Subject: Plug-in 10G optical transceiver for our switches

Hello,

We build rack switches and need an SFP+ transceiver for them. It turns 10.3125 Gb/s electrical data into 850 nm light and back, over two multimode fibres on a duplex LC cord. Technicians swap it by hand from the front aisle while the switch runs. We expect to need 500,000 a year.

It must fit the equipment already in the field (mm):
- Cage (SFF-8432), 14 x 8.95 inside: module 13.55 ±0.25 x 8.55 ±0.15, and 47.5 from the stop at the cage mouth to the rear. The rear opening starts at most 37.1 behind the stop and is at least 11.9 wide.
- The cage's sprung tongue holds on a face 2.45 to 2.65 behind the stop, standing 0.40 to 0.75 below the underside.
- Outside the cage, when latched: at most 14 wide and 10 long, 0.9 to 1.9 below the underside, at most 2.1 above the top.
- Host connector (SFF-8431, SFF-8083): card edge 9.2 wide, 1.0 ±0.1 thick, 2.25 ±0.1 above the underside, ending 3.2 inside the rear.
- Cord (IEC 61754-20): ports nominally 4.69 square, 6.25 apart. The 1.25 ferrules stop 9.9 to 10.0 behind the plug's catch.

Latched, it must hold a 90 N pull. Insertion may take 18 N and extraction 12.5 N. A finger should release it with 8 N or less, and the release must not rattle or come open by itself. Please stay under 22 g.

The supply is 3.3 V, 1 W at most. The case sees 0 to 70 °C, cooled only by air around the cage. The module must also close the cage mouth against radio emission.

The maker assembles optical modules. Hard tooling is fine at this volume, but there is no finish machining and no equipment for aligning lasers to lenses.

Regards,
Switch hardware purchasing

## Design

## What the cage leaves for walls

I measure back from the cage stop and draw the module with its underside up. The widest module allowed is 13.8 mm, and the host connector needs 11.9 mm inside it. That leaves 0.95 mm a side for everything that encloses the electronics. The load cases are a 90 N pull on the latch, the push of two LC plugs (I take 5 N each) and the friction of insertion.

Mass also shapes the layout. A solid zinc block of the module's size would weigh 13.65 x 8.6 x 47.5 mm x 6.7 g/cm³ = 37 g, so the structure has to be a hollow tray.

## One casting inside a thin sleeve

Two lapped castings are the obvious housing. At 0.55 mm a wall they need 1.1 mm a side, more than the 0.95 available. Butted halves would fit, but leave a long seam down each flank to seal. A plastic frame is lighter, but neither shields nor carries heat.

I choose one zinc casting, open on the underside, in a stainless sleeve. Beside the connector a 0.2 sleeve, 0.06 of play and a rail of 0.565 add up to 0.825 mm. The tray's floor is 0.74 thick. Hot-chamber zinc needs no machining afterwards and fills such walls, though the thin rails have to be tried.

The sleeve slides on from the rear until two ears meet the body's end. A lance in each side is then staked inward against a sloping shoulder, which takes out the end play.

## Fitting a 9.95 mm port into a 10 mm nose

With the ferrule stop level with the cage stop, the plug's catch would lie 9.95 mm out and leave 0.05 mm for the shoulder that holds it. I move the ferrule stop 2.9 mm into the cage. The catch is then at -7.05 and the nose ends at -8.6, so the shoulder is 1.55 mm long.

The maker can't align optics, so transmitter and receiver are bought aligned, each with a moulded lens barrel and a flexible tail. Rigid leads would make the port wall and the card edge fight over the position of the board. The tails let each be placed by its own datum.

The barrels' flanges must not lift when plugs push with 10 N together. Glue would need a fixture and curing time. Instead a bowed 0.2 mm spring fork is pushed in between the flanges and three cast posts. I estimate its preload at 18 N, falling to about 15 N as the middle post creeps.

## A latch that the pull cannot rock

One option is a fixed catch with a slider that pushes the cage's tongue away. The finger then works against a tongue whose stiffness varies between cages. A rocker works only against its own spring, so I use that.

Its post stands 0.55 mm proud, with its face 2.6 mm behind the stop. The pivot rods lie 0.25 mm outside the underside, level with the load on that face. The weak section is the tongue, 3.85 x 0.9 mm, whose centre is 0.7 mm off the load line: 90/3.47 + 63/0.52 = about 150 MPa. Zinc casting alloy yields a little above 200 MPa. The rods bear on the closed ends of two slots.

The spring has 0.25 wire, a 1.25 mean diameter and eight active coils, so about 2.2 N/mm. Squeezed from 4.5 to 4.0 mm it gives 1.1 N. It stands between the two barrel holes, where the port wall is solid.

## A handle that folds away

A rigid pull tab would have 10 - 8.6 = 1.4 mm to be gripped by. A bail wraps round the nose and swings 90 degrees forward to become the handle. Its path crosses the ports, so the cord is unplugged first.

Two cam tabs lie flat under the latch's head. Swung up on edge, they lift it from 0.3 to 1.2 mm above the bail's pivot. With 5.0 mm to the rods that turns the latch about 10 degrees, and the post sinks 0.2 mm below the underside. With the play in rods and eyes against it, about 0.1 mm remains.

A finger slit out of the grip clicks behind a cast bump. The bump's ramp stands 0.1 mm into the finger's place, so the shut bail is held under load and shouldn't rattle.

## Board and heat

The card edge must sit right in the host connector, so two cast pegs in the board's edges place it, with 0.1 mm of play in notches 1.0 wide. One M1.6 thread-rolling screw holds it, 5.2 mm from the centre of the transceiver chip, where the thermal pad pushes up.

The chip faces the casting and gives off 0.45 W. The pad is 1.5 mm thick, squeezed to 1.15. With a 3 W/m·K filler the rise is 0.45 x 0.00115/(3 x 0.000025) = 7 K. Heat then spreads through body and sleeve into the cage.

## Closing the cage mouth

The contact leaves are slit from the sleeve itself, which saves a separate collar. The side leaves measure 14.55 mm over their crests in a 14 mm cage. Six top leaves stand 0.70 mm proud and press the underside onto the cage's floor. The sleeve is cut away round the latch, so a separate ground spring puts a finger on each side of it. Its plate also screens the wall behind the ports.

## Processes at 500,000 a year

- **Body and latch:** zinc die castings, tumbled and nickel plated. They need draft, and ports and latch slots that open toward one front slide. The latch parts through its rods.
- **Sleeve and bail:** 304 strip rolled half hard, from progressive dies. Each has one thickness, and bend reliefs. The tight bends are coined.
- **Ground spring and retainer:** 301 spring strip, with wider bends.
- **Latch spring:** coiled from stainless wire.
- **Board:** four-layer FR4, routed and bevelled.
- **Pad and two polyester labels:** cut on steel-rule dies.
- **Bought:** optics, chip and screw.

## Order of assembly

Solder chip and optics to the board. Put pad, ground spring and latch spring into the body. Lower the board with its tail 3.5 degrees up, slide it 6.2 mm forward so that the barrels enter the port wall clear of pad and pegs, then lay it down. Push in the retainer and drive the screw. Slide the latch in from the front, tongue up over its spring, and stake a nib ahead of each rod. Snap on the bail, slide on the sleeve, stake its lances, then calibrate and label.

## Check against the brief

- **Section and length:** met at 8.6 mm high (limit 8.7) and 47.5 long. The width is 13.65, but 13.76 over lance panels and side label: only 0.04 under the limit, so the sleeve's width must be held to that and gauged.
- **Rear opening:** met. The sleeve's tabs end at 36.89 and the width is 12.0. At 37.09 and 11.9 there would be no margin, and scatter would make many parts miss. Of the 0.21 mm in hand at the tabs I allow 0.1 for their bend and 0.1 for the casting's length. The 0.1 mm on the width takes ±0.05 in the casting and 0.02 of plating. The rails are 0.57 mm thick at the foot and 0.5 at the top, and their filling has to be tried.
- **Catch face:** not shown. 2.52 to 2.64 mm behind the stop over its play leaves 0.01 for scatter, so the post must move 0.03 forward; 0.55 high, about 0.65 with play taken up (limit 0.75).
- **Nose, latched:** met at 13.9 wide (limit 14) and 8.7 long (10). The 1.85 below can reach 1.91 with the sleeve's play, over the 1.9 allowed. The 2.0 above can reach the limit of 2.1 with play in sleeve and bail. So cheeks and thumb tab must be 0.1 shorter.
- **Card edge:** met at 9.2 x 1.0 and 3.2 inside. The 2.25 above the underside isn't shown: of its ±0.1, sleeve play takes 0.06, and the board's thickness adds in full. Both must be tightened.
- **Ports:** pitch met, 6.25. Draft takes the guide from 4.81 at the mouth to 4.63 at its floor, so the fit is to be tested with a plug gauge. The ferrule stop is drawn at 9.95, the middle of its band; at 9.9, the bottom, scatter would take many below it. Casting, ground spring and barrel share ±0.05 mm, which has to be measured on first parts and corrected in the die.
- **90 N hold:** met cold by calculation, 150 MPa in the tongue and about 100 in the rods against 200. Zinc is weaker at 70 °C, so the pull is to be tested hot, and the tongue thickened if it yields.
- **Insertion and extraction:** to be tested. I estimate up to 20 N of contact force on the cage: 6 from the top leaves, 6 on the floor opposite them and 8 from the side leaves. At a friction of 0.3 that is 6 N, which leaves 6.5 N of the extraction limit for the connector.
- **Release force:** to be tested; estimated 3 to 5 N. Bent 0.35 mm over 5.5 mm, the click finger would see 1300 MPa from a rigid root; unless bar and arms are shown to give enough, the bump must be lower.
- **No rattle or self-opening:** to be tested; the click is preloaded.
- **Mass:** estimated 18 g, to be weighed.
- **Power:** to be tested. Chip and optics take 0.57 W, leaving 0.43 W for the rest.
- **Signal and live swap:** to be tested at 10.3125 Gb/s. The card's contacts aren't in the model yet; ground must touch first.
- **0 to 70 °C and emission:** to be tested.
- **Maker's limits:** met. No machining; optics arrive aligned.

The leaves are the main weak spot. With crests 0.86 mm proud the top ones would be pressed 0.51 mm over 5.6 mm. From a rigid root that gives about 940 MPa, and the strip yields near 760. So the crests stand only 0.70 mm proud: pressed 0.35 mm, they see 940 x 0.35/0.51 = 645 MPa even from a rigid root. They press about a third less than the higher crests would, which the emission test has to cover. From a rigid root the strip would yield at 0.51 x 760/940 = 0.41 mm. That leaves 0.06 mm for scatter in crests and heights, so repeated insertion must prove the leaves, the highest crests included. The side leaves are worse: with the module against one wall they bend 0.4 mm over 4.75, or 1030 MPa from a rigid root, so they must be longer. The ground spring's two fingers are light, and the retainer loses preload as zinc creeps, so both forces must be measured.

## Leaves, rear opening and plug catch to be proved on first parts

Once the changes above are drawn, three trials hold up release: the filling of the rails, the measured place of the ferrule stop and repeated insertion with the highest crests. The opening and the catch decide whether connector and cord fit, and the leaves must stay sprung from swap to swap.

design.py (build123d, millimetres) builds the pieces and their assembly, and ends with product, the parts list, where each made piece names the folder of its shop programs. Its other words: bodies: what moves as one, the first standing still; joins: how the copies of a body hold; joints: a tree, each at 0 in the pose drawn; holds_by: the pair that keeps a setting, or hand, or load; flexible: thin and springy; stops: copies that meet at the end of a range; followers: pushed along until they touch; springs: their two ends; order: each copy with the way it comes from, and how far; show: about six seconds of the product at work; stands: false if it is held, hung or bolted down; mounted: what a wall, door or bench holds; set: formed after fitting; part_of: the larger machine; yearly: how many are made in a year; spec: the ratings, loads, sizes and flows of such a product; turn: leaves its place by turning; tools: tool points with their payload.

FILE: design.py
"""10G SFP+ multimode transceiver, lying on its back: nose toward -x, card edge toward +x."""
from math import cos, radians, sin, tan

from build123d import *


# Envelope to SFF-8432; x = 0 is the stop that meets the cage
LENGTH, WIDTH, HEIGHT = 47.5, 13.65, 8.6
OPENING_W, ROOF = 12.0, 2.0
BELLY = ROOF + HEIGHT

SHELL_T, SHELL_R, SEAM, SLIT = 0.2, 0.3, 0.1, 0.25
SHELL_FRONT, SLEEVE_X, OPENING_X = 3.45, 5.9, 35.9
WALL_Y, FLAP_Z = (WIDTH - SHELL_T) / 2, BELLY - SHELL_T / 2
SLEEVE_LINE = [(0, ROOF + SHELL_T / 2), (WALL_Y, ROOF + SHELL_T / 2), (WALL_Y, FLAP_Z), (SEAM / 2, FLAP_Z)]
LOBES = [(4.25, SEAM / 2 + 2 * SHELL_T), (4.0, 2.15, 0.4), (1.65, 2.15, 0.4), (1.65, 3.9, 0.6), (2.25, 4.65, 0.6), (SHELL_FRONT, 4.65, 0.4)]

# Shell: label recess, seam lips, rear tabs and their beads
TAB_Y, TAB_R, TAB_CORNER = (2.0, 4.7), 0.4, 0.6
RECESS_X, RECESS_END, RECESS_Y, RECESS_DEPTH, RECESS_CORNER = 8.15, 34.6, 5.75, 0.1, 0.35
RECESS = [(RECESS_X, 0), (RECESS_X, RECESS_Y - RECESS_CORNER), (RECESS_X + RECESS_CORNER, RECESS_Y), (RECESS_END - RECESS_CORNER, RECESS_Y),
          (RECESS_END, RECESS_Y - RECESS_CORNER), (RECESS_END, TAB_Y[1])]  # its ends are sheared down half a thickness and stay shut
RECESS_LINE = [(RECESS_Y + 0.1, FLAP_Z), (RECESS_Y - 0.1, FLAP_Z), (RECESS_Y - 0.43, FLAP_Z - RECESS_DEPTH), (SEAM / 2, FLAP_Z - RECESS_DEPTH)]
LIP_X, LIP_Y = (LOBES[0][0], RECESS_X - SLIT), (SEAM + SHELL_T) / 2
LIP_LINE = [(1, FLAP_Z), (LIP_Y, FLAP_Z), (LIP_Y, BELLY - 0.8)]
TAB_LINE = [(OPENING_X - 0.2, 0), (36.2, 0), (36.8, -1.2)]
BEAD_X, BEAD_Y, BEAD_W = 35.05, (1.55, 3.95), 0.5

# Shell: tail, hems and ears round the card
RIM = BELLY - 0.4
TAIL = [(44.1, RIM, 1.0), (45.0, BELLY - 2.4), (LENGTH - 2 * SHELL_T, BELLY - 5.3)]
HEM_X, HEM_DEPTH = (OPENING_X + SLIT, 40.3, 42.3), (0.7, 2.9)
EAR_X, EAR_Y, EAR_Z = LENGTH - SHELL_T / 2, 4.1, (ROOF + 0.9, ROOF + 2.7)
EAR_LINE = [(LENGTH - 1, WALL_Y), (EAR_X, WALL_Y), (EAR_X, EAR_Y)]

# Shell: slit leaves that wipe the cage, and the lances that are staked in to lock it on the body
LEAF_LINE = [(SLEEVE_X, 0), (5.72, 0), (1.15, 0.47), (-0.8, 0.08)]  # 14.55 over the crests, to SFF-8432
LEAF_R, LEAF_Z, SIDE_LEAF_W = (0.4, 2.0), ROOF + 4.15, 7.0
TOP_ROOT, TOP_LEAF_W, TOP_LEAF_PITCH = 6.8, 12.0, 2.0
TOP_LEAF_LINE = [(TOP_ROOT, 0), (TOP_ROOT - 0.2, 0), (1.2, 0.73), (0.2, 0.52)]  # 3 to 6 N press the belly on the cage's floor
SIDE_SLITS = [(x0, x1, s * v - SLIT / 2, s * v + SLIT / 2) for x0, x1, v in [(-1, 0.8, 1.0), (0.1, 2.5, 2.4)] for s in (1, -1)]
TOP_SLITS = [(-1, TOP_ROOT - 0.5, i * TOP_LEAF_PITCH - SLIT / 2, i * TOP_LEAF_PITCH + SLIT / 2) for i in range(-2, 3)]
PANEL_X, PANEL_W, PANEL_OUT = (2.55, 5.45), 2.8, 0.045
PANEL_LINE = [*LEAF_LINE[:2], (5.28, PANEL_OUT), (PANEL_X[0], PANEL_OUT)]
LANCE_W, LANCE_R, LANCE_SLIT = 1.0, 0.4, 5.04
LOCK_X, NECK_Y = 4.2, 6.15  # the foot of the body's sloping shoulder, against which the lance is wedged
LANCE_LINE = [(3.0, PANEL_OUT), (3.25, PANEL_OUT), (LOCK_X + 0.055, NECK_Y + 0.08 - WALL_Y)]

# LC duplex ports to IEC 61754-20
PORT, PORT_PITCH, PORT_END = 4.69, 6.25, 1.75
AXIS_Z, CATCH_X = BELLY - 4.45, -7.03  # at the parting; draft puts the shoulder at -7.05 where the plug's ears bear
FERRULE_X = CATCH_X + 9.93  # so 9.95 behind that shoulder
KEY_W, KEY_Z, EARS_W, EARS_Z = 2.7, AXIS_Z - 3.85, 4.5, AXIS_Z - 3.3
KEY_END_Z = AXIS_Z - 2.8  # the key slot follows the plug's latch, and stays closed under the leaves
PORT_Y = (-PORT_PITCH / 2, PORT_PITCH / 2)  # transmit, receive

# Body
DRAFT, CORE_DRAFT, CAST_R, PARTING = 0.5, 2, 0.3, ROOF + 2.8
FIT, LEAD_IN = 0.06, (1.0, 0.3)  # the sleeve's play a side, and the taper that leads it on
BODY_Y, BODY_END = WIDTH / 2 - SHELL_T - FIT, LENGTH - SHELL_T
BODY_LOW, BODY_HIGH = ROOF + SHELL_T + FIT, BELLY - SHELL_T - FIT
NOSE_X, CHEEK_X, NECK_X, BROW_X = -8.6, -4.6, -1.1, -3.8
NOSE_Y, CHEEK_Y = 6.25, 6.95
NOSE_LOW, NECK_LOW, CHEEK_HIGH = ROOF - 0.5, ROOF + 0.45, BELLY + 1.85
RIB_X, DECK = (1.2, 2.4), BELLY - 0.32
BRIDGE_X, TUNNEL_W, TUNNEL_HIGH = (-2.5, -0.7), 6.4, BELLY + 1.2
WALL_X, TRAY_Y, FLOOR = 4.8, 5.8, ROOF + 1
BAY_X, LEDGE_Y, POST_Y, RIB_Y = (7.35, 17.9), 4.95, 5.35, 6.2
RAIL_X, RAIL_Z = (34.6, 40.3, 46.2), ROOF + 4
LAND_Y, SILL_X = 2.9, BODY_END - 0.8
PLAN = [(NOSE_X, NOSE_Y), (CHEEK_X, NOSE_Y), (CHEEK_X, CHEEK_Y), (NECK_X, CHEEK_Y), (NECK_X, NECK_Y),
        (RIB_X[0], NECK_Y), (RIB_X[0], BODY_Y), (RIB_X[1], BODY_Y), (RIB_X[1], NECK_Y), (LOCK_X, NECK_Y), (LOCK_X + 0.2, BODY_Y),
        (BODY_END - LEAD_IN[0], BODY_Y), (BODY_END, BODY_Y - LEAD_IN[1])]

BAIL_X, BAIL_Z, BAIL_Y, BAIL_T, BAIL_SWING = -6.9, BELLY - 0.6, 6.8, 0.4, 90
PIN_D, PIN_Y, EYE_D, LUG_R = 1.3, 6.9, 1.4, 1.3
PAD_X, PAD_Z, JOG_X, JOG_Y, FLARE_Y = (-1.1, 0.8), 2.0, -1.4, 3.85, 4.75
LUG_Y = JOG_Y + BAIL_T + (PIN_Y - BAIL_Y + BAIL_T) + 0.1  # the jog has room while the arm springs over its pin
CAM_X, CAM_Z, CAM_GAP = (-1.2, 0.65), 0.3, 0.6
ARM_X, ARM_KNEE, GRIP_GAP = (-1.8, CHEEK_X - BAIL_X), PARTING - BAIL_Z, 0.4
GRIP_X, GRIP_Z = (-0.2, BROW_X - BAIL_X - 0.15), NOSE_LOW - GRIP_GAP - BAIL_T - BAIL_Z
STEP_Z = BAIL_Z - PAD_X[1]
BAIL_LINE = [(0, GRIP_Z + BAIL_T / 2), (BAIL_Y - BAIL_T / 2, GRIP_Z + BAIL_T / 2), (BAIL_Y - BAIL_T / 2, PAD_Z - BAIL_T / 2),
             (JOG_Y + BAIL_T / 2, PAD_Z - BAIL_T / 2), (JOG_Y + BAIL_T / 2, CAM_Z - BAIL_T / 2), (CAM_GAP / 2, CAM_Z - BAIL_T / 2)]
ARM = [(GRIP_X[0], GRIP_Z + 2 * BAIL_T), (ARM_X[0], ARM_KNEE - 1, 4), (ARM_X[0], 0.8, 0.8), (PAD_X[0], PAD_Z - 2 * BAIL_T),
       (PAD_X[1], PAD_Z - 2 * BAIL_T), (ARM_X[1], 0.8, 1.6), (ARM_X[1], ARM_KNEE, 4), (GRIP_X[1], GRIP_Z + 2 * BAIL_T)]

# Bail's grip: a bar with a thumb tab, and a spring finger that clicks behind a bump on the nose; 3 to 5 N open it
BAR_X, BAR_Y, BAR_Z = (-0.7, 1.35), 5.8, GRIP_Z + BAIL_T / 2
THUMB_X, THUMB_Y, THUMB_L, THUMB_ANGLE = BAR_X[0] - 0.55, 2.5, 0.88, radians(70)
THUMB_LINE = [(0, BAR_Z), (THUMB_X, BAR_Z), (THUMB_X - THUMB_L * cos(THUMB_ANGLE), BAR_Z - THUMB_L * sin(THUMB_ANGLE))]
CLICK_X, CLICK_Y, CLICK_GAP = (2.2, 3.5), (-5.2, 1.1), 0.6
CLICK_SLIT = [(CLICK_X[1], CLICK_Y[1]), (CLICK_X[0], CLICK_Y[1]), (CLICK_X[0], CLICK_Y[0], 0.4), (BAR_X[1], CLICK_Y[0], 0.4),
              (BAR_X[1], CLICK_Y[1] + CLICK_GAP, 0.4), (CLICK_X[1], CLICK_Y[1] + CLICK_GAP)]
BUMP_X, BUMP_Y, BUMP_H, BUMP_RAMP = BAIL_X + CLICK_X[0] + 0.45, (-0.1, 0.8), 0.8, 50  # its ramp stands 0.1 into the shut bail's finger
BUMP_TIP = BUMP_X - BUMP_H / tan(radians(BUMP_RAMP))
BUMP = [(BUMP_X, NOSE_LOW), (BUMP_TIP, NOSE_LOW - BUMP_H), (BUMP_TIP - 0.2, NOSE_LOW - BUMP_H), (BUMP_X - 1.2, NOSE_LOW)]

# Latch and its spring
ROD_X, ROD_Z, ROD_D, ROD_Y = -1.6, BELLY + 0.25, 1.3, 3.85
SLOT_Y, SLOT_Z = (TUNNEL_W / 2 + 0.05, ROD_Y + 0.1), ROD_Z - ROD_D / 2 - 0.16
NIB_X, NIB_L, NIB_H, SKIVE = ROD_X - ROD_D / 2 - 0.05, 0.6, 0.65, 0.17  # staked up from each slot's floor, it shuts the rod in
HEAD_X, HEAD_W, HEAD_HIGH = (-8.3, -6.15), 7.0, BELLY + 1.1
RAMP_W, HUB_W, TONGUE_W, TONGUE_END = 5.8, 6.1, 3.85, 3.8
TONGUE_T, HUB_Z, LATCH_SWING = 0.9, (BELLY - 0.7, BELLY + 0.95), 11
CHANNEL = [(BRIDGE_X[1], STEP_Z + 0.06), (0.3, STEP_Z + 0.06), (WALL_X + 0.3, BELLY - 2.25)]  # its floor stays over the ports
POST_X, POST_W, POST_H = 2.6, 1.25, 0.55  # latch post to SFF-8432
SPRING_X, SPRING_D, SPRING_WIRE, SPRING_L, SPRING_FREE = 2.9, 1.5, 0.25, 4.0, 4.5
PIP_D, PIP_H, WELL_Z = 0.8, 0.25, BELLY - TONGUE_T - SPRING_L

# Ground spring: a plate behind the port wall, and two fingers beside the latch that the cage presses flush
SHIELD_T, SHIELD_R, SHIELD_Y = 0.15, 0.6, 5.7
SHIELD_Z, SHIELD_HOLE = (FLOOR + 0.1, BELLY - 1.45), 3.0
RELIEF_Y, RELIEF_Z = 3.7, BELLY - 0.75
FINGER_LINE = [(WALL_X + SHIELD_T / 2, SHIELD_Z[1]), (WALL_X + SHIELD_T / 2, RELIEF_Z + SHIELD_T / 2), (0.85, BELLY + 0.35), (0.2, BELLY - 0.05)]
FINGER_EDGE = [(2.1, 4.8), (1.3, 3.85)]

# Optical subassemblies
SNOUT_D, SNOUT_L, FERRULE_D = 2.9, 4.0, 1.25  # LC receptacle
FLANGE_X, FLANGE_D, NECK_D = (WALL_X + SHIELD_T, 5.6), 4.3, 3.2
SOCKET_X, SOCKET_D, LENS_X, LENS_R = (7.5, 10.7), 5.8, 8.2, 0.8
CAN_X, CAP_D, CAP_L, HEADER_D, HEADER_T = 8.9, 4.7, 2.3, 5.4, 0.3  # TO-46
LEAD_D, LEAD_CIRCLE, LEAD_L = 0.45, 2.54, 0.7
FLEX_T, FLEX_W, FLEX_END = 0.1, 4.0, 16.6
FLEX_X = CAN_X + CAP_L + HEADER_T + FLEX_T / 2

# Retainer: a bowed spring fork; its ends bear on the body's posts, and its crease clamps flanges and ground plate on the port wall
FORK_T, FORK_Y, FORK_SLOT, FORK_NOTCH, FORK_R = 0.2, 5.7, NECK_D + 0.2, 0.8, 0.3
FORK_BOW, FORK_FREE, FORK_LOW, FORK_HIGH = 0.25, 6.5, FLOOR - AXIS_Z, BODY_HIGH - 0.05 - AXIS_Z
FORK_LINE = [(FORK_LOW, FORK_T / 2 + FORK_BOW), (0, FORK_T / 2), (FORK_HIGH, FORK_T / 2 + 1.5 * FORK_BOW)]
POST_HIGH = BELLY - 1.1

# Board; card edge to SFF-8083
BOARD_T, CARD_W, CARD_X, CARD_BEVEL = 1.0, 9.2, LENGTH - 3.2, 0.3
BOARD_Z = BELLY - 2.25 - BOARD_T
BOARD_X, BOARD_Y, SHOULDER_X, BOARD_HOLE = 14.0, 5.7, 35.0, 1.8
WAIST_Y, NOTCH_X, NOTCH_R = 4.85, 38.7, 0.6
CHIP_X, CHIP, CHIP_T = 22.8, 5.0, 0.9
GAP_PAD_T, GAP_PAD_R, GAP_PAD_SQUEEZE = 1.5, 0.5, 0.35
PEDESTAL, PEDESTAL_Z = CHIP / 2 + 0.3, BOARD_Z - CHIP_T - GAP_PAD_T + GAP_PAD_SQUEEZE
SCREW_X, SCREW_D, SCREW_L, BOSS_D = 28.0, 1.6, 4, 3.4  # beside the chip, it holds the board down against the pad
PILOT_D, PILOT_DEPTH = 1.45, 3.6  # cored, for a thread-rolling screw
PEG_X, PEG_Y, PEG_D, PEG_PLAY = 33.6, 5.6, 0.9, 0.1  # two cast pegs in the board's edges place the card
ENGINE_TILT, ENGINE_SLIDE = 3.5, 6.2  # board and optics slide in tail up, clear of pad and pegs, and are then lowered

# Labels
LABEL_T, LABEL_R = 0.06, 0.8
LABEL, LABEL_X = (26.0, 10.5), 21.3
SIDE_LABEL, SIDE_LABEL_X, SIDE_LABEL_Z = (25.0, 5.0), 29.5, ROOF + 4.7

UPRIGHT = Align.CENTER, Align.CENTER, Align.MIN


def span(u0, u1, v0, v1, radius=0, mode=Mode.ADD):
    """A rectangle between two corners of the open sketch."""
    with Locations(((u0 + u1) / 2, (v0 + v1) / 2)):
        size = abs(u1 - u0), abs(v1 - v0)
        RectangleRounded(*size, radius, mode=mode) if radius else Rectangle(*size, mode=mode)


def outline(points):
    """A closed outline; a third number rounds that corner."""
    with BuildSketch() as shape:
        with BuildLine():
            Polyline([p[:2] for p in points], close=True)
        make_face()
        for u, v, radius in (p for p in points if len(p) == 3):
            fillet(shape.vertices().sort_by_distance((u, v, 0))[0], radius)
    return shape.sketch


def mirrored(half):
    """Half an outline and its image across the first axis."""
    return half + [(u, -v, *radius) for u, v, *radius in reversed(half) if v]


def strip(points, thickness, radius):
    """The section of a bent strip, from its middle line and the inside radius of all bends, or of each."""
    radii = radius if isinstance(radius, tuple) else [radius] * (len(points) - 2)
    with BuildSketch() as shape:
        with BuildLine():
            FilletPolyline(points, radius=[r + thickness / 2 for r in radii]) if radii else Line(*points)
        trace(line_width=thickness)
    return shape.sketch


def side(y):
    """The x-z sketch plane at y; it extrudes toward -y."""
    return Plane.XZ.offset(-y)


def drafted(sketch, way, angle=DRAFT):
    """Prisms from a sketch's faces, narrowing along a way."""
    prisms = []
    for face in sketch.sketch.faces():
        prism, base = Solid.extrude(face, way), Plane(face.center(), z_dir=way)
        prisms.append(prism.draft(prism.faces().filter_by(base, reverse=True), base, angle))
    return prisms


def pegs(width):
    """The board's two pegs in plan, or the notches that take them."""
    with BuildSketch() as shape:
        with Locations([(PEG_X, s * (PEG_Y + 0.2)) for s in (1, -1)]):
            SlotCenterToCenter(0.4, width, rotation=90)
    return shape.sketch


def tunnel():
    """The latch's way under the bridge, with a slot for each pivot rod; the rod bears on its roof and its end."""
    with BuildPart() as room:
        with BuildSketch(Plane.YZ.offset(NOSE_X), mode=Mode.PRIVATE) as mouth:
            span(-TUNNEL_W / 2 - 0.08, TUNNEL_W / 2 + 0.08, STEP_Z - 0.02, TUNNEL_HIGH + 0.06)
        add(drafted(mouth, (-NOSE_X, 0, 0)))
        with BuildSketch(Plane.XZ):
            with Locations((-0.06, ROD_Z - 0.06)):
                SlotCenterPoint((CHEEK_X + 1, 0), (ROD_X, 0), ROD_D + 0.2)
        extrude(amount=SLOT_Y[1], both=True)
    return room.part


def port():
    """One LC port: square guide, key slot, way for the plug's ears, seat for the lens barrel."""
    with BuildPart() as room:
        with BuildSketch(Plane.YZ.offset(NOSE_X), mode=Mode.PRIVATE) as mouth:
            with Locations((0, AXIS_Z)):
                RectangleRounded(PORT + 0.12, PORT + 0.12, CAST_R)
            span(-KEY_W / 2 - 0.05, KEY_W / 2 + 0.05, KEY_Z - 0.05, AXIS_Z)
        add(drafted(mouth, (PORT_END - NOSE_X, 0, 0)))
        with BuildSketch(Plane.XZ):
            add(outline([(BROW_X - 1, 0), (BROW_X - 1, KEY_Z - 0.2), (PORT_END, KEY_END_Z), (PORT_END, 0)]))
        extrude(amount=KEY_W, both=True, mode=Mode.SUBTRACT)
        with BuildSketch(Plane.YZ.offset(NOSE_X)):
            span(-EARS_W / 2, EARS_W / 2, EARS_Z, AXIS_Z)
        extrude(amount=CATCH_X - NOSE_X)
        with Locations(Location((PORT_END, 0, AXIS_Z), (0, 90, 0))):
            Cone(SNOUT_D / 2 + 0.25, SNOUT_D / 2 + 0.05, WALL_X - PORT_END, align=UPRIGHT)
    return room.part

def make_body(staked=True):
    with BuildPart() as body:
        # Plan, drafted both ways from the parting
        with BuildSketch(Plane.XY.offset(PARTING), mode=Mode.PRIVATE) as plan:
            add(outline(mirrored(PLAN)))
        add(drafted(plan, (0, 0, CHEEK_HIGH - PARTING)) + drafted(plan, (0, 0, NOSE_LOW - PARTING)))
        # Side view: cut away over the deck and the rails, and under the nose and the tray
        with BuildSketch(Plane.XZ):
            add(outline([(0, CHEEK_HIGH), (0, DECK), (WALL_X + 0.3, DECK), (WALL_X + 0.3, BODY_HIGH),
                         (BAY_X[0] - LEAD_IN[0], BODY_HIGH), (BAY_X[0], BODY_HIGH - LEAD_IN[1]),
                         (BAY_X[0] + 0.1, PARTING), (BAY_X[1], PARTING), (BAY_X[1] + 0.5, BODY_HIGH), (RAIL_X[0], BODY_HIGH),
                         (RAIL_X[1], RAIL_Z), (RAIL_X[2], RAIL_Z), (RAIL_X[2], PARTING), (LENGTH, PARTING), (LENGTH, CHEEK_HIGH)]))
            add(outline([(NECK_X - 0.03, 0), (NECK_X - 0.03, ROOF + 0.1), (0.15, NECK_LOW), (PORT_END, NECK_LOW), (LOCK_X, BODY_LOW),
                         (BODY_END - LEAD_IN[0], BODY_LOW), (BODY_END, BODY_LOW + LEAD_IN[1]), (BODY_END, 0)]))
            add(outline([(NOSE_X, NOSE_LOW), (NOSE_X, NOSE_LOW + 0.5), (NOSE_X + 0.5, NOSE_LOW)]))
            span(NOSE_X, CHEEK_X + 0.07, STEP_Z, CHEEK_HIGH)
        extrude(amount=WIDTH, both=True, mode=Mode.SUBTRACT)
        # Chamfers along the cheeks and under the shell's corners
        for x0, x1, y, z, size in [(CHEEK_X, NECK_X, CHEEK_Y, CHEEK_HIGH, 0.8), (CHEEK_X, NECK_X, CHEEK_Y, NOSE_LOW, 0.35),
                                   (RIB_X[0], LENGTH, BODY_Y, BODY_HIGH, 0.22), (RIB_X[0], LENGTH, BODY_Y, BODY_LOW, 0.22)]:
            with BuildSketch(Plane.YZ.offset(x0)):
                with Locations((y, z), (-y, z)):
                    RegularPolygon(size, 4)
            extrude(amount=x1 - x0, mode=Mode.SUBTRACT)
        # Room for the bail's knees; its detent bump, its lugs, and its pins with a lead-in at the front
        with BuildSketch(side(CHEEK_Y), side(-NOSE_Y)):
            add(outline([(CHEEK_X, PARTING), (CHEEK_X, BAIL_Z + GRIP_Z), (BROW_X + 0.1, BAIL_Z + GRIP_Z)]))
        extrude(amount=CHEEK_Y - NOSE_Y, mode=Mode.SUBTRACT)
        with BuildSketch(side(BUMP_Y[1])):
            add(outline(BUMP))
        extrude(amount=BUMP_Y[1] - BUMP_Y[0])
        with BuildPart(mode=Mode.PRIVATE) as lug:
            with BuildSketch(side(NOSE_Y - 0.05)):
                span(NOSE_X + 0.1, BAIL_X + LUG_R, STEP_Z - 2, BAIL_Z + LUG_R, LUG_R)
                span(NOSE_X, 0, STEP_Z, 0, mode=Mode.SUBTRACT)
            extrude(amount=NOSE_Y - 0.05 - LUG_Y)
            with BuildSketch(side(PIN_Y)):
                with Locations((BAIL_X, BAIL_Z)):
                    Circle(PIN_D / 2)
            extrude(amount=1)
            with BuildSketch():
                add(outline([(BAIL_X - PIN_D / 2, BAIL_Y - BAIL_T), (BAIL_X, PIN_Y), (BAIL_X - PIN_D / 2, PIN_Y)]))
            extrude(amount=BELLY + 1, mode=Mode.SUBTRACT)
        add([lug.part, lug.part.mirror(Plane.XZ)])
        # Bridge, latch channel, rod slots and spring well
        add(tunnel(), mode=Mode.SUBTRACT)
        if staked:
            with BuildSketch(side(SLOT_Y[1]), side(-SLOT_Y[0])):
                add(outline([(NIB_X, SLOT_Z), (NIB_X, SLOT_Z + NIB_H), (NIB_X - NIB_L / 2, SLOT_Z + NIB_H), (NIB_X - NIB_L, SLOT_Z)]))
            extrude(amount=SLOT_Y[1] - SLOT_Y[0])
            with BuildSketch(Plane.XY.offset(SLOT_Z)):
                span(CHEEK_X, NIB_X - NIB_L, -SLOT_Y[1], SLOT_Y[1])
            extrude(amount=-SKIVE, mode=Mode.SUBTRACT)
        with BuildSketch(Plane.XY.offset(CHEEK_HIGH)):
            span(CHEEK_X, BRIDGE_X[0], -TUNNEL_W / 2, TUNNEL_W / 2)
            span(BRIDGE_X[1], 0, -TUNNEL_W / 2, TUNNEL_W / 2)
        extrude(amount=-1, mode=Mode.SUBTRACT)
        with BuildSketch(Plane.XY.offset(DECK)):
            for s in (1, -1):
                span(0.1, 1.4, s * (TONGUE_W / 2 + 0.2), s * RELIEF_Y, 0.3)
        extrude(amount=BELLY - DECK)
        with BuildSketch(Plane.XY.offset(BELLY - 2.5), mode=Mode.PRIVATE) as channel:
            span(BRIDGE_X[1], WALL_X + 0.3, -TONGUE_W / 2 - 0.1, TONGUE_W / 2 + 0.1)
        with BuildPart(mode=Mode.SUBTRACT):
            with BuildSketch(Plane.XZ):
                add(outline(CHANNEL + [(CHANNEL[-1][0], BELLY), (BRIDGE_X[1], BELLY)]))
            extrude(amount=TONGUE_W, both=True)
            add(drafted(channel, (0, 0, 3), -CORE_DRAFT), mode=Mode.INTERSECT)
        with Locations((SPRING_X, 0, WELL_Z)):
            Cone(SPRING_D / 2 + 0.06, SPRING_D / 2 + 0.13, SPRING_L, align=UPRIGHT, mode=Mode.SUBTRACT)
        # LC ports, and the windows whose front edges catch the plugs' ears
        with Locations([(0, y, 0) for y in PORT_Y]):
            add(port(), mode=Mode.SUBTRACT)
        with BuildSketch(Plane.XY.offset(PARTING), mode=Mode.PRIVATE) as windows:
            for y in PORT_Y:
                span(CATCH_X, BROW_X, y - EARS_W / 2, y + EARS_W / 2)
                span(NOSE_X - 1, CATCH_X, y - KEY_W / 2 - 0.06, y + KEY_W / 2 + 0.06)
        add(drafted(windows, (0, 0, NOSE_LOW - PARTING), -DRAFT), mode=Mode.SUBTRACT)
        # Tray, and the reliefs in which the ground spring's fingers flex
        with BuildSketch(Plane.XY.offset(BELLY), mode=Mode.PRIVATE) as tray:
            span(WALL_X - 0.055, SILL_X, -TRAY_Y - 0.07, TRAY_Y + 0.07)
        pocket, = drafted(tray, (0, 0, FLOOR - BELLY))
        add(pocket.fillet(CAST_R, pocket.edges().filter_by(Axis.X).group_by(Axis.Z)[0]), mode=Mode.SUBTRACT)
        with BuildSketch(side(CHEEK_Y), side(-RELIEF_Y)):
            add(outline([(0, BELLY), (0, RELIEF_Z), (WALL_X - 0.3, RELIEF_Z), (WALL_X, RELIEF_Z - 0.3), (WALL_X, BELLY)]))
        extrude(amount=CHEEK_Y - RELIEF_Y, mode=Mode.SUBTRACT)
        # Posts behind the retainer, board ledges, chip pedestal and rear lands
        post = FLANGE_X[1] + FORK_T + FORK_BOW, BAY_X[0]
        for high, angle, *foot in [(POST_HIGH, DRAFT, *post, POST_Y, RIB_Y), (POST_HIGH, DRAFT, *post, -0.85, 0.85),
                                   (BOARD_Z, CORE_DRAFT, BAY_X[1] + 0.6, SHOULDER_X + 0.4, LEDGE_Y, RIB_Y),
                                   (PEDESTAL_Z, CORE_DRAFT, CHIP_X - PEDESTAL, SCREW_X, -PEDESTAL, PEDESTAL),
                                   (PARTING, CORE_DRAFT, SHOULDER_X, RAIL_X[2] - 0.6, LAND_Y, RIB_Y),
                                   (PARTING, CORE_DRAFT, SHOULDER_X, SILL_X + 0.3, LAND_Y, EAR_Y)]:
            with BuildSketch(Plane.XY.offset(FLOOR), mode=Mode.PRIVATE) as feet:
                span(*foot)
                mirror(about=Plane.XZ)
            add(drafted(feet, (0, 0, high - FLOOR), angle))
        # Screw boss, and the fillets round the floor
        with Locations((SCREW_X, 0, FLOOR)):
            Cone(BOSS_D / 2 + 0.05, BOSS_D / 2 - 0.1, BOARD_Z - FLOOR, align=UPRIGHT)
        floor = body.faces().filter_by(Plane.XY).filter_by_position(Axis.Z, FLOOR - FIT, FLOOR + FIT).sort_by(SortBy.AREA)[-1]
        fillet(floor.edges().filter_by_position(Axis.X, BAY_X[1] + 1, LENGTH), CAST_R)
        with Locations((SCREW_X, 0, BOARD_Z - PILOT_DEPTH)):
            Cone(PILOT_D / 2 - 0.04, PILOT_D / 2 + 0.02, PILOT_DEPTH, align=UPRIGHT, mode=Mode.SUBTRACT)
        # Pegs for the board, with a lead-in
        with BuildSketch(Plane.XY.offset(BOARD_Z)):
            add(pegs(PEG_D))
        extrude(amount=BOARD_T - 0.2)
        with BuildSketch(Plane.XY.offset(BOARD_Z + BOARD_T - 0.2)):
            add(pegs(PEG_D))
        extrude(amount=0.3, taper=30)
        # The rails step back for the host's connector, and flare at their ends
        with BuildSketch(Plane.XY.offset(PARTING), mode=Mode.PRIVATE) as opening:
            add(outline(mirrored([(OPENING_X, TRAY_Y - 0.1), (OPENING_X + 0.8, OPENING_W / 2), (RAIL_X[2] - 0.6, OPENING_W / 2),
                                  (RAIL_X[2] + 0.1, OPENING_W / 2 + 0.2)])))
        add(drafted(opening, (0, 0, BELLY - PARTING), -DRAFT), mode=Mode.SUBTRACT)
    return body.part


def make_latch():
    low, cam = BELLY - TONGUE_T, BAIL_Z + CAM_Z
    with BuildPart() as latch:
        # Head, hub and tongue, from the side and in plan, drafted both ways from the rods
        with BuildSketch(Plane.XZ):
            add(outline([(HEAD_X[0], cam), (HEAD_X[1] + 0.5, cam), (CHEEK_X, HUB_Z[0]), (BRIDGE_X[1] - 0.3, HUB_Z[0]), (0.2, low),
                         (TONGUE_END, low), (TONGUE_END, BELLY - 0.15), (TONGUE_END - 0.2, BELLY),
                         (0.2, BELLY), (BRIDGE_X[1] - 0.3, HUB_Z[1]), (BRIDGE_X[0] + 0.1, HUB_Z[1]), (BRIDGE_X[0] - 0.4, BELLY + 0.5),
                         (HEAD_X[1], HEAD_HIGH), (HEAD_X[0] + 0.15, HEAD_HIGH), (HEAD_X[0], HEAD_HIGH - 0.15)]))
        extrude(amount=HEAD_W / 2, both=True)
        with BuildSketch(Plane.XY.offset(ROD_Z), mode=Mode.PRIVATE) as plan:
            add(outline(mirrored([(HEAD_X[0], HEAD_W / 2), (HEAD_X[1], HEAD_W / 2), (HEAD_X[1] + 0.4, RAMP_W / 2),
                                  (BRIDGE_X[0], RAMP_W / 2), (BRIDGE_X[0], HUB_W / 2), (BRIDGE_X[1] - 0.2, HUB_W / 2),
                                  (BRIDGE_X[1] - 0.2, TONGUE_W / 2), (TONGUE_END - 0.3, TONGUE_W / 2), (TONGUE_END, TONGUE_W / 2 - 0.3)])))
        add(drafted(plan, (0, 0, 2), 2 * DRAFT)[0] + drafted(plan, (0, 0, -2), 2 * DRAFT)[0], mode=Mode.INTERSECT)
        # The pip that seats the spring, the pivot rods, and the ramped post that catches in the cage
        with Locations((SPRING_X + 0.08, 0, low - PIP_H)):
            Cone(PIP_D / 2 - 0.15, PIP_D / 2, PIP_H, align=UPRIGHT)
        with BuildSketch(Plane.XZ):
            with Locations((ROD_X, ROD_Z)):
                Circle(ROD_D / 2)
        extrude(amount=ROD_Y, both=True)
        with BuildSketch(Plane.XZ):
            add(outline([(POST_X, BELLY - 0.2), (POST_X, BELLY + POST_H), (POST_X + 0.35, BELLY + POST_H),
                         (TONGUE_END - 0.01, BELLY - 0.05), (TONGUE_END - 0.01, BELLY - 0.2)]))
        extrude(amount=POST_W / 2, both=True)
    return latch.part


def make_bail():
    """A folded strip, trimmed to the outlines of arm, grip and cam tab; built about its pivot."""
    with BuildPart() as bail:
        with BuildSketch(Plane.YZ):
            add(strip(BAIL_LINE, BAIL_T, BAIL_T))
        extrude(amount=4, both=True)
        with BuildPart(mode=Mode.INTERSECT):
            with BuildSketch(side(BAIL_Y)):
                add(outline(ARM))
                span(*GRIP_X, GRIP_Z, ARM[0][1])
                span(*PAD_X, ARM[3][1], PAD_Z)
                Circle(EYE_D / 2, mode=Mode.SUBTRACT)
            extrude(amount=BAIL_Y - FLARE_Y)
            with BuildSketch(Plane.XY.offset(PAD_Z)):
                add(outline([(PAD_X[0], FLARE_Y), (JOG_X, JOG_Y + BAIL_T), (JOG_X, 0), (CAM_X[1], 0),
                             (CAM_X[1], JOG_Y + BAIL_T), (PAD_X[1], FLARE_Y)]))
            extrude(amount=ARM_KNEE)
            with BuildSketch(side(FLARE_Y)):
                add(outline([(JOG_X, ARM[3][1]), (CAM_X[0], CAM_Z + BAIL_T), (CAM_X[0], -1), (JOG_X, -1)]))
            extrude(amount=FLARE_Y, mode=Mode.SUBTRACT)
        mirror(about=Plane.XZ)
        # Grip: bar, spring finger and thumb tab
        with BuildSketch(Plane.XY.offset(GRIP_Z)):
            span(BAR_X[0], CLICK_X[1], -BAR_Y, BAR_Y, 0.3)
        extrude(amount=BAIL_T)
        with BuildSketch(Plane.XY.offset(GRIP_Z)):
            add(outline(CLICK_SLIT))
        extrude(amount=BAIL_T, mode=Mode.SUBTRACT)
        with BuildSketch(Plane.XZ):
            add(strip(THUMB_LINE, BAIL_T, BAIL_T))
        extrude(amount=THUMB_Y, both=True)
    return bail.part


def leaf(line, radius, width, slits):
    """A spring leaf of the shell; z points out of the wall's middle plane."""
    with BuildPart() as part:
        with BuildSketch(Plane.XZ):
            add(strip(line, SHELL_T, radius))
        extrude(amount=width / 2, both=True)
        with BuildSketch():
            for slit in slits:
                span(*slit)
        extrude(amount=1, both=True, mode=Mode.SUBTRACT)
    return part.part

def make_shell(lance=LANCE_LINE):
    t, y = SHELL_T, WIDTH / 2
    with BuildPart() as shell:
        # One half of the sleeve
        with BuildSketch(Plane.YZ):
            add(strip(SLEEVE_LINE, t, SHELL_R))
        extrude(amount=LENGTH)
        with BuildSketch(Plane.XZ):
            span(0, SLEEVE_X, 0, LEAF_Z + SIDE_LEAF_W / 2 + SLIT)  # relief beside the leaf
            add(outline([(OPENING_X, BELLY), (OPENING_X, RIM - 2 * t), (HEM_X[2] + SLIT, RIM - 2 * t), (HEM_X[2] + SLIT, RIM), *TAIL,
                         (TAIL[2][0], 0), (LENGTH, 0), (LENGTH, BELLY)]))
        extrude(amount=y, both=True, mode=Mode.SUBTRACT)
        with BuildSketch():
            span(0, TOP_ROOT, 0, TOP_LEAF_W / 2 + SLIT)
        extrude(amount=LEAF_Z, mode=Mode.SUBTRACT)
        # The belly: lobes beside the latch, the seam's lip, and the label recess that runs out into the rear tab
        with BuildSketch(Plane.XY.offset(BELLY)):
            add(outline([(0, 0), (RECESS_X, 0), (RECESS_X, LOBES[0][1]), *LOBES, (SHELL_FRONT, y + 1), (0, y + 1)]))
            add(outline(RECESS + [(OPENING_X, TAB_Y[1]), (OPENING_X, 0)]))
            span(RECESS_END, OPENING_X, TAB_Y[1], TAB_Y[1] + SLIT)
        extrude(amount=-1, mode=Mode.SUBTRACT)
        with BuildSketch(Plane.YZ.offset(LIP_X[0])):
            add(strip(LIP_LINE, t, t))
        extrude(amount=LIP_X[1] - LIP_X[0])
        with BuildPart():
            with BuildSketch(Plane.YZ):
                add(strip(RECESS_LINE, t, t))
            extrude(amount=LENGTH)
            with BuildSketch():
                add(outline(RECESS + [(TAB_LINE[0][0], TAB_Y[1]), (TAB_LINE[0][0], 0)]))
            extrude(amount=BELLY, mode=Mode.INTERSECT)
        with BuildPart() as tab:
            with BuildSketch(side(TAB_Y[1])):
                with Locations((0, FLAP_Z - RECESS_DEPTH)):
                    add(strip(TAB_LINE, t, TAB_R))
            extrude(amount=TAB_Y[1] - TAB_Y[0])
            fillet(tab.edges().filter_by(lambda e: abs(e.length - t) < 0.01).group_by(Axis.Z)[0], TAB_CORNER)
        for z, mode in [(BELLY - RECESS_DEPTH, Mode.ADD), (BELLY - RECESS_DEPTH - t, Mode.SUBTRACT)]:
            with BuildSketch(Plane.XY.offset(z)):
                span(BEAD_X - BEAD_W / 2, BEAD_X + BEAD_W / 2, *BEAD_Y, 0.2)
            extrude(amount=RECESS_DEPTH, taper=45, mode=mode)
        # Hem inside the rear opening
        with BuildPart():
            with BuildSketch(Plane.YZ.offset(HEM_X[0])):
                span(y - 4 * t, y, RIM - 2 * HEM_DEPTH[1], RIM, 1.999 * t)
                span(y - 3 * t, y - t, RIM - 2 * HEM_DEPTH[1], RIM - t, 0.999 * t, Mode.SUBTRACT)
            extrude(amount=HEM_X[2] - HEM_X[0])
            with BuildSketch(side(y)):
                add(outline([(HEM_X[0], RIM), (HEM_X[0], RIM - HEM_DEPTH[0]), (HEM_X[1], RIM - HEM_DEPTH[1]),
                             (HEM_X[2], RIM - HEM_DEPTH[1]), (HEM_X[2], RIM)]))
            extrude(amount=4 * t, mode=Mode.INTERSECT)
        # Ear behind the body's end
        with BuildSketch(Plane.XY.offset(EAR_Z[0])):
            add(strip(EAR_LINE, t, t))
        extrude(amount=EAR_Z[1] - EAR_Z[0])
        # Side leaf, and between its legs the panel with the locking lance
        wall = Plane((0, WALL_Y, LEAF_Z), x_dir=(1, 0, 0), z_dir=(0, 1, 0))
        add(wall * leaf(LEAF_LINE, LEAF_R, SIDE_LEAF_W, SIDE_SLITS + [(PANEL_X[0] - SLIT, PANEL_X[1], -PANEL_W / 2 - SLIT, PANEL_W / 2 + SLIT)]))
        add(wall * leaf(PANEL_LINE, LANCE_R, PANEL_W, [(LANCE_LINE[0][0], LANCE_SLIT, -LANCE_W / 2 - SLIT, LANCE_W / 2 + SLIT)]))
        with BuildSketch(Plane.XY.offset(LEAF_Z)):
            with Locations((0, WALL_Y)):
                add(strip(lance, t, LANCE_R))
        extrude(amount=LANCE_W / 2, both=True)
        mirror(about=Plane.XZ)
        add(Plane((0, 0, ROOF + t / 2), x_dir=(1, 0, 0), z_dir=(0, 0, -1)) * leaf(TOP_LEAF_LINE, LEAF_R, TOP_LEAF_W, TOP_SLITS))
    return shell.part


def make_ground_spring():
    with BuildPart() as spring:
        with BuildSketch(side(SHIELD_Y)):
            add(strip(FINGER_LINE, SHIELD_T, SHIELD_R))
        extrude(amount=SHIELD_Y)
        with BuildSketch():
            add(outline([(0, 0), (SLEEVE_X, 0), (SLEEVE_X, FINGER_EDGE[0][1]), *FINGER_EDGE, (0, FINGER_EDGE[1][1])]))
        extrude(amount=CHEEK_HIGH, mode=Mode.SUBTRACT)
        with BuildSketch(Plane.YZ.offset(WALL_X)):
            span(0, SHIELD_Y, *SHIELD_Z)
            with Locations((PORT_Y[1], AXIS_Z)):
                Circle(SHIELD_HOLE / 2, mode=Mode.SUBTRACT)
        extrude(amount=SHIELD_T)
        mirror(about=Plane.XZ)
    return spring.part


def make_retainer():
    """Built about the middle of its crease; its y is the module's z."""
    with BuildPart() as fork:
        with BuildSketch(Plane.YZ):
            add(strip(FORK_LINE, FORK_T, 4 * FORK_T))
        extrude(amount=FORK_Y, both=True)
        with BuildSketch() as flat:
            span(-FORK_Y, FORK_Y, FORK_LOW, FORK_HIGH)
            span(-FORK_NOTCH, FORK_NOTCH, FORK_HIGH - FORK_NOTCH, FORK_HIGH, mode=Mode.SUBTRACT)
            with Locations([(y, FORK_LOW) for y in PORT_Y]):
                SlotCenterToCenter(-2 * FORK_LOW, FORK_SLOT, rotation=90, mode=Mode.SUBTRACT)
            fillet([v for v in flat.vertices() if abs(v.Y) > 2], FORK_R)
        extrude(amount=1, mode=Mode.INTERSECT)
    return fork.part


def make_lens_barrel():
    """LC receptacle, flange, neck, lens and the socket for the can, along x."""
    r, bore, cap = SNOUT_D / 2, FERRULE_D / 2, CAP_D / 2 + 0.05
    tip = FERRULE_X - SNOUT_L
    with BuildPart() as barrel:
        with BuildSketch():
            add(outline([(FERRULE_X, 0), (FERRULE_X, bore), (tip + 0.3, bore), (tip, bore + 0.25), (tip, r - 0.2), (tip + 0.3, r),
                         (FLANGE_X[0], r), (FLANGE_X[0], FLANGE_D / 2), (FLANGE_X[1], FLANGE_D / 2), (FLANGE_X[1], NECK_D / 2),
                         (SOCKET_X[0], NECK_D / 2), (SOCKET_X[0], SOCKET_D / 2), (SOCKET_X[1], SOCKET_D / 2),
                         (SOCKET_X[1], cap), (LENS_X, cap), (LENS_X, 0)]))
        revolve(axis=Axis.X)
        with Locations(Location((LENS_X - LENS_R / 2, 0, 0), (0, 90, 0))):
            Sphere(LENS_R)
    return barrel.part


def make_can():
    """TO-46 can, along x from its window."""
    with BuildPart() as can:
        with BuildSketch():
            span(0, CAP_L, 0, CAP_D / 2)
            span(CAP_L, CAP_L + HEADER_T, 0, HEADER_D / 2)
            span(0, 0.1, 0, 0.8, mode=Mode.SUBTRACT)
        revolve(axis=Axis.X)
        with BuildSketch(Plane.YZ.offset(CAP_L + HEADER_T)):
            with PolarLocations(LEAD_CIRCLE / 2, 5):
                Circle(LEAD_D / 2)
        extrude(amount=LEAD_L)
    return can.part


def make_flex():
    """Built about the middle of the can's header."""
    pads, end = BOARD_Z - FLEX_T / 2 - AXIS_Z, FLEX_END - FLEX_X
    with BuildPart() as flex:
        with BuildSketch(Plane.XZ):
            add(strip([(0, 2.1), (0, -2.6), (1.3, -2.6), (2.7, pads), (end, pads)], FLEX_T, 0.5))
        extrude(amount=FLEX_W / 2, both=True)
        with BuildSketch(Plane.YZ):
            with PolarLocations(LEAD_CIRCLE / 2, 5):
                Circle(LEAD_D / 2 + 0.02)
        extrude(amount=FLEX_T, both=True, mode=Mode.SUBTRACT)
    return flex.part


def board_outline():
    with BuildSketch() as shape:
        add(outline(mirrored([(BOARD_X, BOARD_Y, 0.5), (SHOULDER_X, BOARD_Y), (SHOULDER_X + BOARD_Y - WAIST_Y, WAIST_Y),
                              (NOTCH_X, WAIST_Y), (NOTCH_X, CARD_W / 2), (CARD_X, CARD_W / 2, 0.4)])))
        with Locations([(NOTCH_X, s * (CARD_W / 2 + NOTCH_R - 0.2)) for s in (1, -1)]):
            Circle(NOTCH_R, mode=Mode.SUBTRACT)
        add(pegs(PEG_D + PEG_PLAY), mode=Mode.SUBTRACT)
    return shape.sketch


def make_board():
    with BuildPart() as board:
        extrude(board_outline(), BOARD_T, dir=(0, 0, 1))
        with BuildSketch(Plane.XZ):
            with Locations((CARD_X, 0), (CARD_X, BOARD_T)):
                RegularPolygon(CARD_BEVEL, 4)
        extrude(amount=CARD_W, both=True, mode=Mode.SUBTRACT)
        with Locations((SCREW_X, 0, BOARD_T)):
            Hole(BOARD_HOLE / 2)
    return board.part


def sheet(length, width, thickness, radius):
    with BuildPart() as part:
        with BuildSketch():
            RectangleRounded(length, width, radius)
        extrude(amount=thickness)
    return part.part


def make_chip():
    return sheet(CHIP, CHIP, CHIP_T, 0.1)


def make_thermal_pad():
    return sheet(CHIP, CHIP, GAP_PAD_T, GAP_PAD_R)


def make_label():
    return sheet(*LABEL, LABEL_T, LABEL_R)


def make_side_label():
    return sheet(*SIDE_LABEL, LABEL_T, LABEL_R)


def make_latch_spring():
    with BuildPart() as spring:
        with BuildSketch():
            Circle(SPRING_D / 2)
            Circle(SPRING_D / 2 - SPRING_WIRE, mode=Mode.SUBTRACT)
        extrude(amount=SPRING_L)
    return spring.part


def make_screw():
    """DIN 7500 C, with the pan head of ISO 7045."""
    with BuildPart() as screw:
        Cylinder(SCREW_D, 1.3, align=UPRIGHT)
        fillet(screw.edges().sort_by(Axis.Z)[-1], 0.7)
        Cylinder(SCREW_D / 2, SCREW_L, align=(Align.CENTER, Align.CENTER, Align.MAX))
    return screw.part


if __name__ == "__main__":
    barrel, can, flex = make_lens_barrel(), make_can(), make_flex()
    assembly = Compound(children=[
        make_body(),  # Body-1
        make_shell(),  # Shell-1
        make_ground_spring(),  # Ground spring-1
        make_latch(),  # Latch-1
        Location((SPRING_X, 0, WELL_Z)) * make_latch_spring(),  # Latch spring-1
        Location((BAIL_X, 0, BAIL_Z)) * make_bail(),  # Bail-1
        Location((0, PORT_Y[0], AXIS_Z)) * barrel,  # Laser lens barrel-1
        Location((CAN_X, PORT_Y[0], AXIS_Z)) * can,  # Laser can-1
        Location((FLEX_X, PORT_Y[0], AXIS_Z)) * flex,  # Laser flex-1
        Location((0, PORT_Y[1], AXIS_Z)) * barrel,  # Receiver lens barrel-1
        Location((CAN_X, PORT_Y[1], AXIS_Z)) * can,  # Receiver can-1
        Location((FLEX_X, PORT_Y[1], AXIS_Z)) * flex,  # Receiver flex-1
        Location(Plane.YZ.offset(FLANGE_X[1])) * Location((0, AXIS_Z, 0)) * make_retainer(),  # Optic retainer-1
        Location((0, 0, BOARD_Z)) * make_board(),  # Board-1
        Location((CHIP_X, 0, BOARD_Z - CHIP_T)) * make_chip(),  # Transceiver chip-1
        Location((CHIP_X, 0, PEDESTAL_Z)) * make_thermal_pad(),  # Thermal pad-1
        Location((SCREW_X, 0, BOARD_Z + BOARD_T)) * make_screw(),  # Board screw-1
        Location((LABEL_X, 0, BELLY - RECESS_DEPTH)) * make_label(),  # Label-1
        Location((SIDE_LABEL_X, -WIDTH / 2, SIDE_LABEL_Z), (90, 0, 0)) * make_side_label(),  # Side label-1
    ])

UP, FRONT, REAR = [0, 0, 1], [-1, 0, 0], [1, 0, 0]
OPTICS = {"Laser": "LC TOSA, 850 nm 10G VCSEL with monitor diode and flex, 0.02 W",
          "Receiver": "LC ROSA, 850 nm 10G PIN diode with amplifier and flex, 3.3 V 0.1 W"}
OPTIC_PARTS = {"lens barrel": {"material": "PEI", "finish": "#d08a20 plastic", "grams": 0.12},
               "can": {"material": "steel", "finish": "gold", "grams": 0.25},
               "flex": {"material": "polyimide", "finish": "#b8651b plastic", "grams": 0.02, "flexible": True}}
product = {
    "name": "10G SFP+ multimode optical transceiver",
    "yearly": 500000,
    "part_of": "network switch", "stands": False, "mounted": ["Shell-1"],  # it slides into the cage, and the latch's post holds it there
    "pieces": {
        "Body": {"folder": "body", "material": "zinc", "finish": "nickel", "set": True},
        "Shell": {"folder": "shell", "material": "stainless steel 304", "finish": "stainless steel", "set": True},
        "Ground spring": {"folder": "ground_spring", "material": "stainless spring steel 301", "finish": "stainless steel", "flexible": True},
        "Latch": {"folder": "latch", "material": "zinc", "finish": "nickel"},
        "Latch spring": {"folder": "latch_spring", "material": "stainless steel 304", "finish": "stainless steel"},
        "Bail": {"folder": "bail", "material": "stainless steel 304", "finish": "stainless steel"},
        "Optic retainer": {"folder": "optic_retainer", "material": "stainless spring steel 301", "finish": "stainless steel", "flexible": True},
        "Board": {"folder": "board", "material": "FR4", "finish": "#1f7a45 plastic"},
        "Thermal pad": {"folder": "thermal_pad", "material": "silicone", "finish": "grey rubber"},  # soft, ceramic-filled gap pad
        "Label": {"folder": "label", "material": "PET", "finish": "white plastic"},
        "Side label": {"folder": "side_label", "material": "PET", "finish": "white plastic"},
        **{f"{unit} {part}": {"bought": name, **data} for unit, name in OPTICS.items() for part, data in OPTIC_PARTS.items()},
        "Transceiver chip": {"bought": "10G VCSEL driver and limiting amplifier chip, QFN-32 5 x 5, 3.3 V 0.45 W", "finish": "black plastic", "grams": 0.07},
        "Board screw": {"bought": "thread-rolling screw DIN 7500 C M1.6x4", "material": "steel", "finish": "zinc steel", "grams": 0.12,
                        "threads": [{"male": True, "d": SCREW_D, "pitch": -0.35, "from": [0, 0, 0], "to": [0, 0, -SCREW_L]}]},
    },
    "bodies": {"module": ["Body-1"], "bail": ["Bail-1"], "latch": ["Latch-1"]},
    "joins": [["Shell-1", "Body-1", "stake"], ["Bail-1", "Body-1", "snap"],
              ["Laser flex-1", "Board-1", "solder"], ["Receiver flex-1", "Board-1", "solder"], ["Transceiver chip-1", "Board-1", "solder"],
              ["Thermal pad-1", "Body-1", "glue"],  # held by its own tack and the chip's squeeze
              ["Label-1", "Shell-1", "glue"], ["Side label-1", "Shell-1", "glue"]],
    "joints": [
        {"name": "bail", "type": "hinge", "on": "module", "moves": "bail", "at": [BAIL_X, 0, BAIL_Z], "axis": [0, 1, 0], "range": [0, BAIL_SWING],
         "holds_by": ["Bail-1", "Body-1"]},
        {"name": "latch", "type": "hinge", "on": "module", "moves": "latch", "at": [ROD_X, 0, ROD_Z], "axis": [0, 1, 0], "range": [0, LATCH_SWING]}],
    "stops": [{"joint": "bail", "at": at, "between": ["Bail-1", "Body-1"]} for at in (0, BAIL_SWING)],
    "followers": [{"joint": "latch", "between": ["Latch-1", "Bail-1"], "toward": -1}],
    "springs": [{"copy": "Latch spring-1", "from": ["module", [SPRING_X, 0, WELL_Z]], "to": ["latch", [SPRING_X, 0, WELL_Z + SPRING_L]]}],
    "order": [
        {"group": "engine", "steps": [{"put": ["Board-1"]}, {"put": ["Transceiver chip-1"], "from": [0, 0, -1], "travel": 5},  # reflowed with the board's other parts
                                      *[{"put": [f"{unit} {part}-1" for part in OPTIC_PARTS], "from": [0, 0, -1], "travel": 8} for unit in OPTICS]]},
        {"put": ["Body-1"]},
        {"put": ["Thermal pad-1", "Ground spring-1", "Latch spring-1"], "from": UP, "travel": 12},
        {"put": ["@engine"], "turn": {"at": [FLANGE_X[0], 0, AXIS_Z + FLANGE_D / 2], "axis": [0, -1, 0], "angle": ENGINE_TILT},
         "path": [[ENGINE_SLIDE, 0, ENGINE_SLIDE * tan(radians(ENGINE_TILT))], [0, 0, 12]]},
        {"put": ["Optic retainer-1", "Board screw-1"], "from": UP, "travel": 12},
        {"put": ["Latch-1"], "turn": {"at": [ROD_X, 0, ROD_Z], "axis": [0, -1, 0], "angle": 7}, "from": FRONT, "travel": 15},  # tongue up, over its spring; the nibs are then staked
        {"put": ["Bail-1"], "from": FRONT, "travel": 8},
        {"put": ["Shell-1"], "from": REAR, "travel": 50},
        {"put": ["Label-1"], "from": UP, "travel": 5},
        {"put": ["Side label-1"], "from": [0, -1, 0], "travel": 5}],
    "show": [{"move": {"bail": BAIL_SWING}, "seconds": 2}, {"move": {"bail": 0}, "seconds": 1.5},
             {"move": {"bail": BAIL_SWING}, "seconds": 1.3}, {"move": {"bail": 0}, "seconds": 1.2}],
    "spec": {"mates": [["Shell-1", "SFP module"], ["Body-1", "LC adapter"]],
             "swap": {"pull": FRONT, "grip": "Bail-1", "release": "bail", "tools": False},
             "work": [{"drive": "bail", "by": "finger", "out": "latch", "travel": 10}],
             "volts": 3.3, "watts": 1, "grams": 18, "celsius": [0, 70],
             "loads": [{"on": "Latch-1", "newtons": 90, "way": REAR, "at": [POST_X, 0, BELLY + 0.25]}]},
}
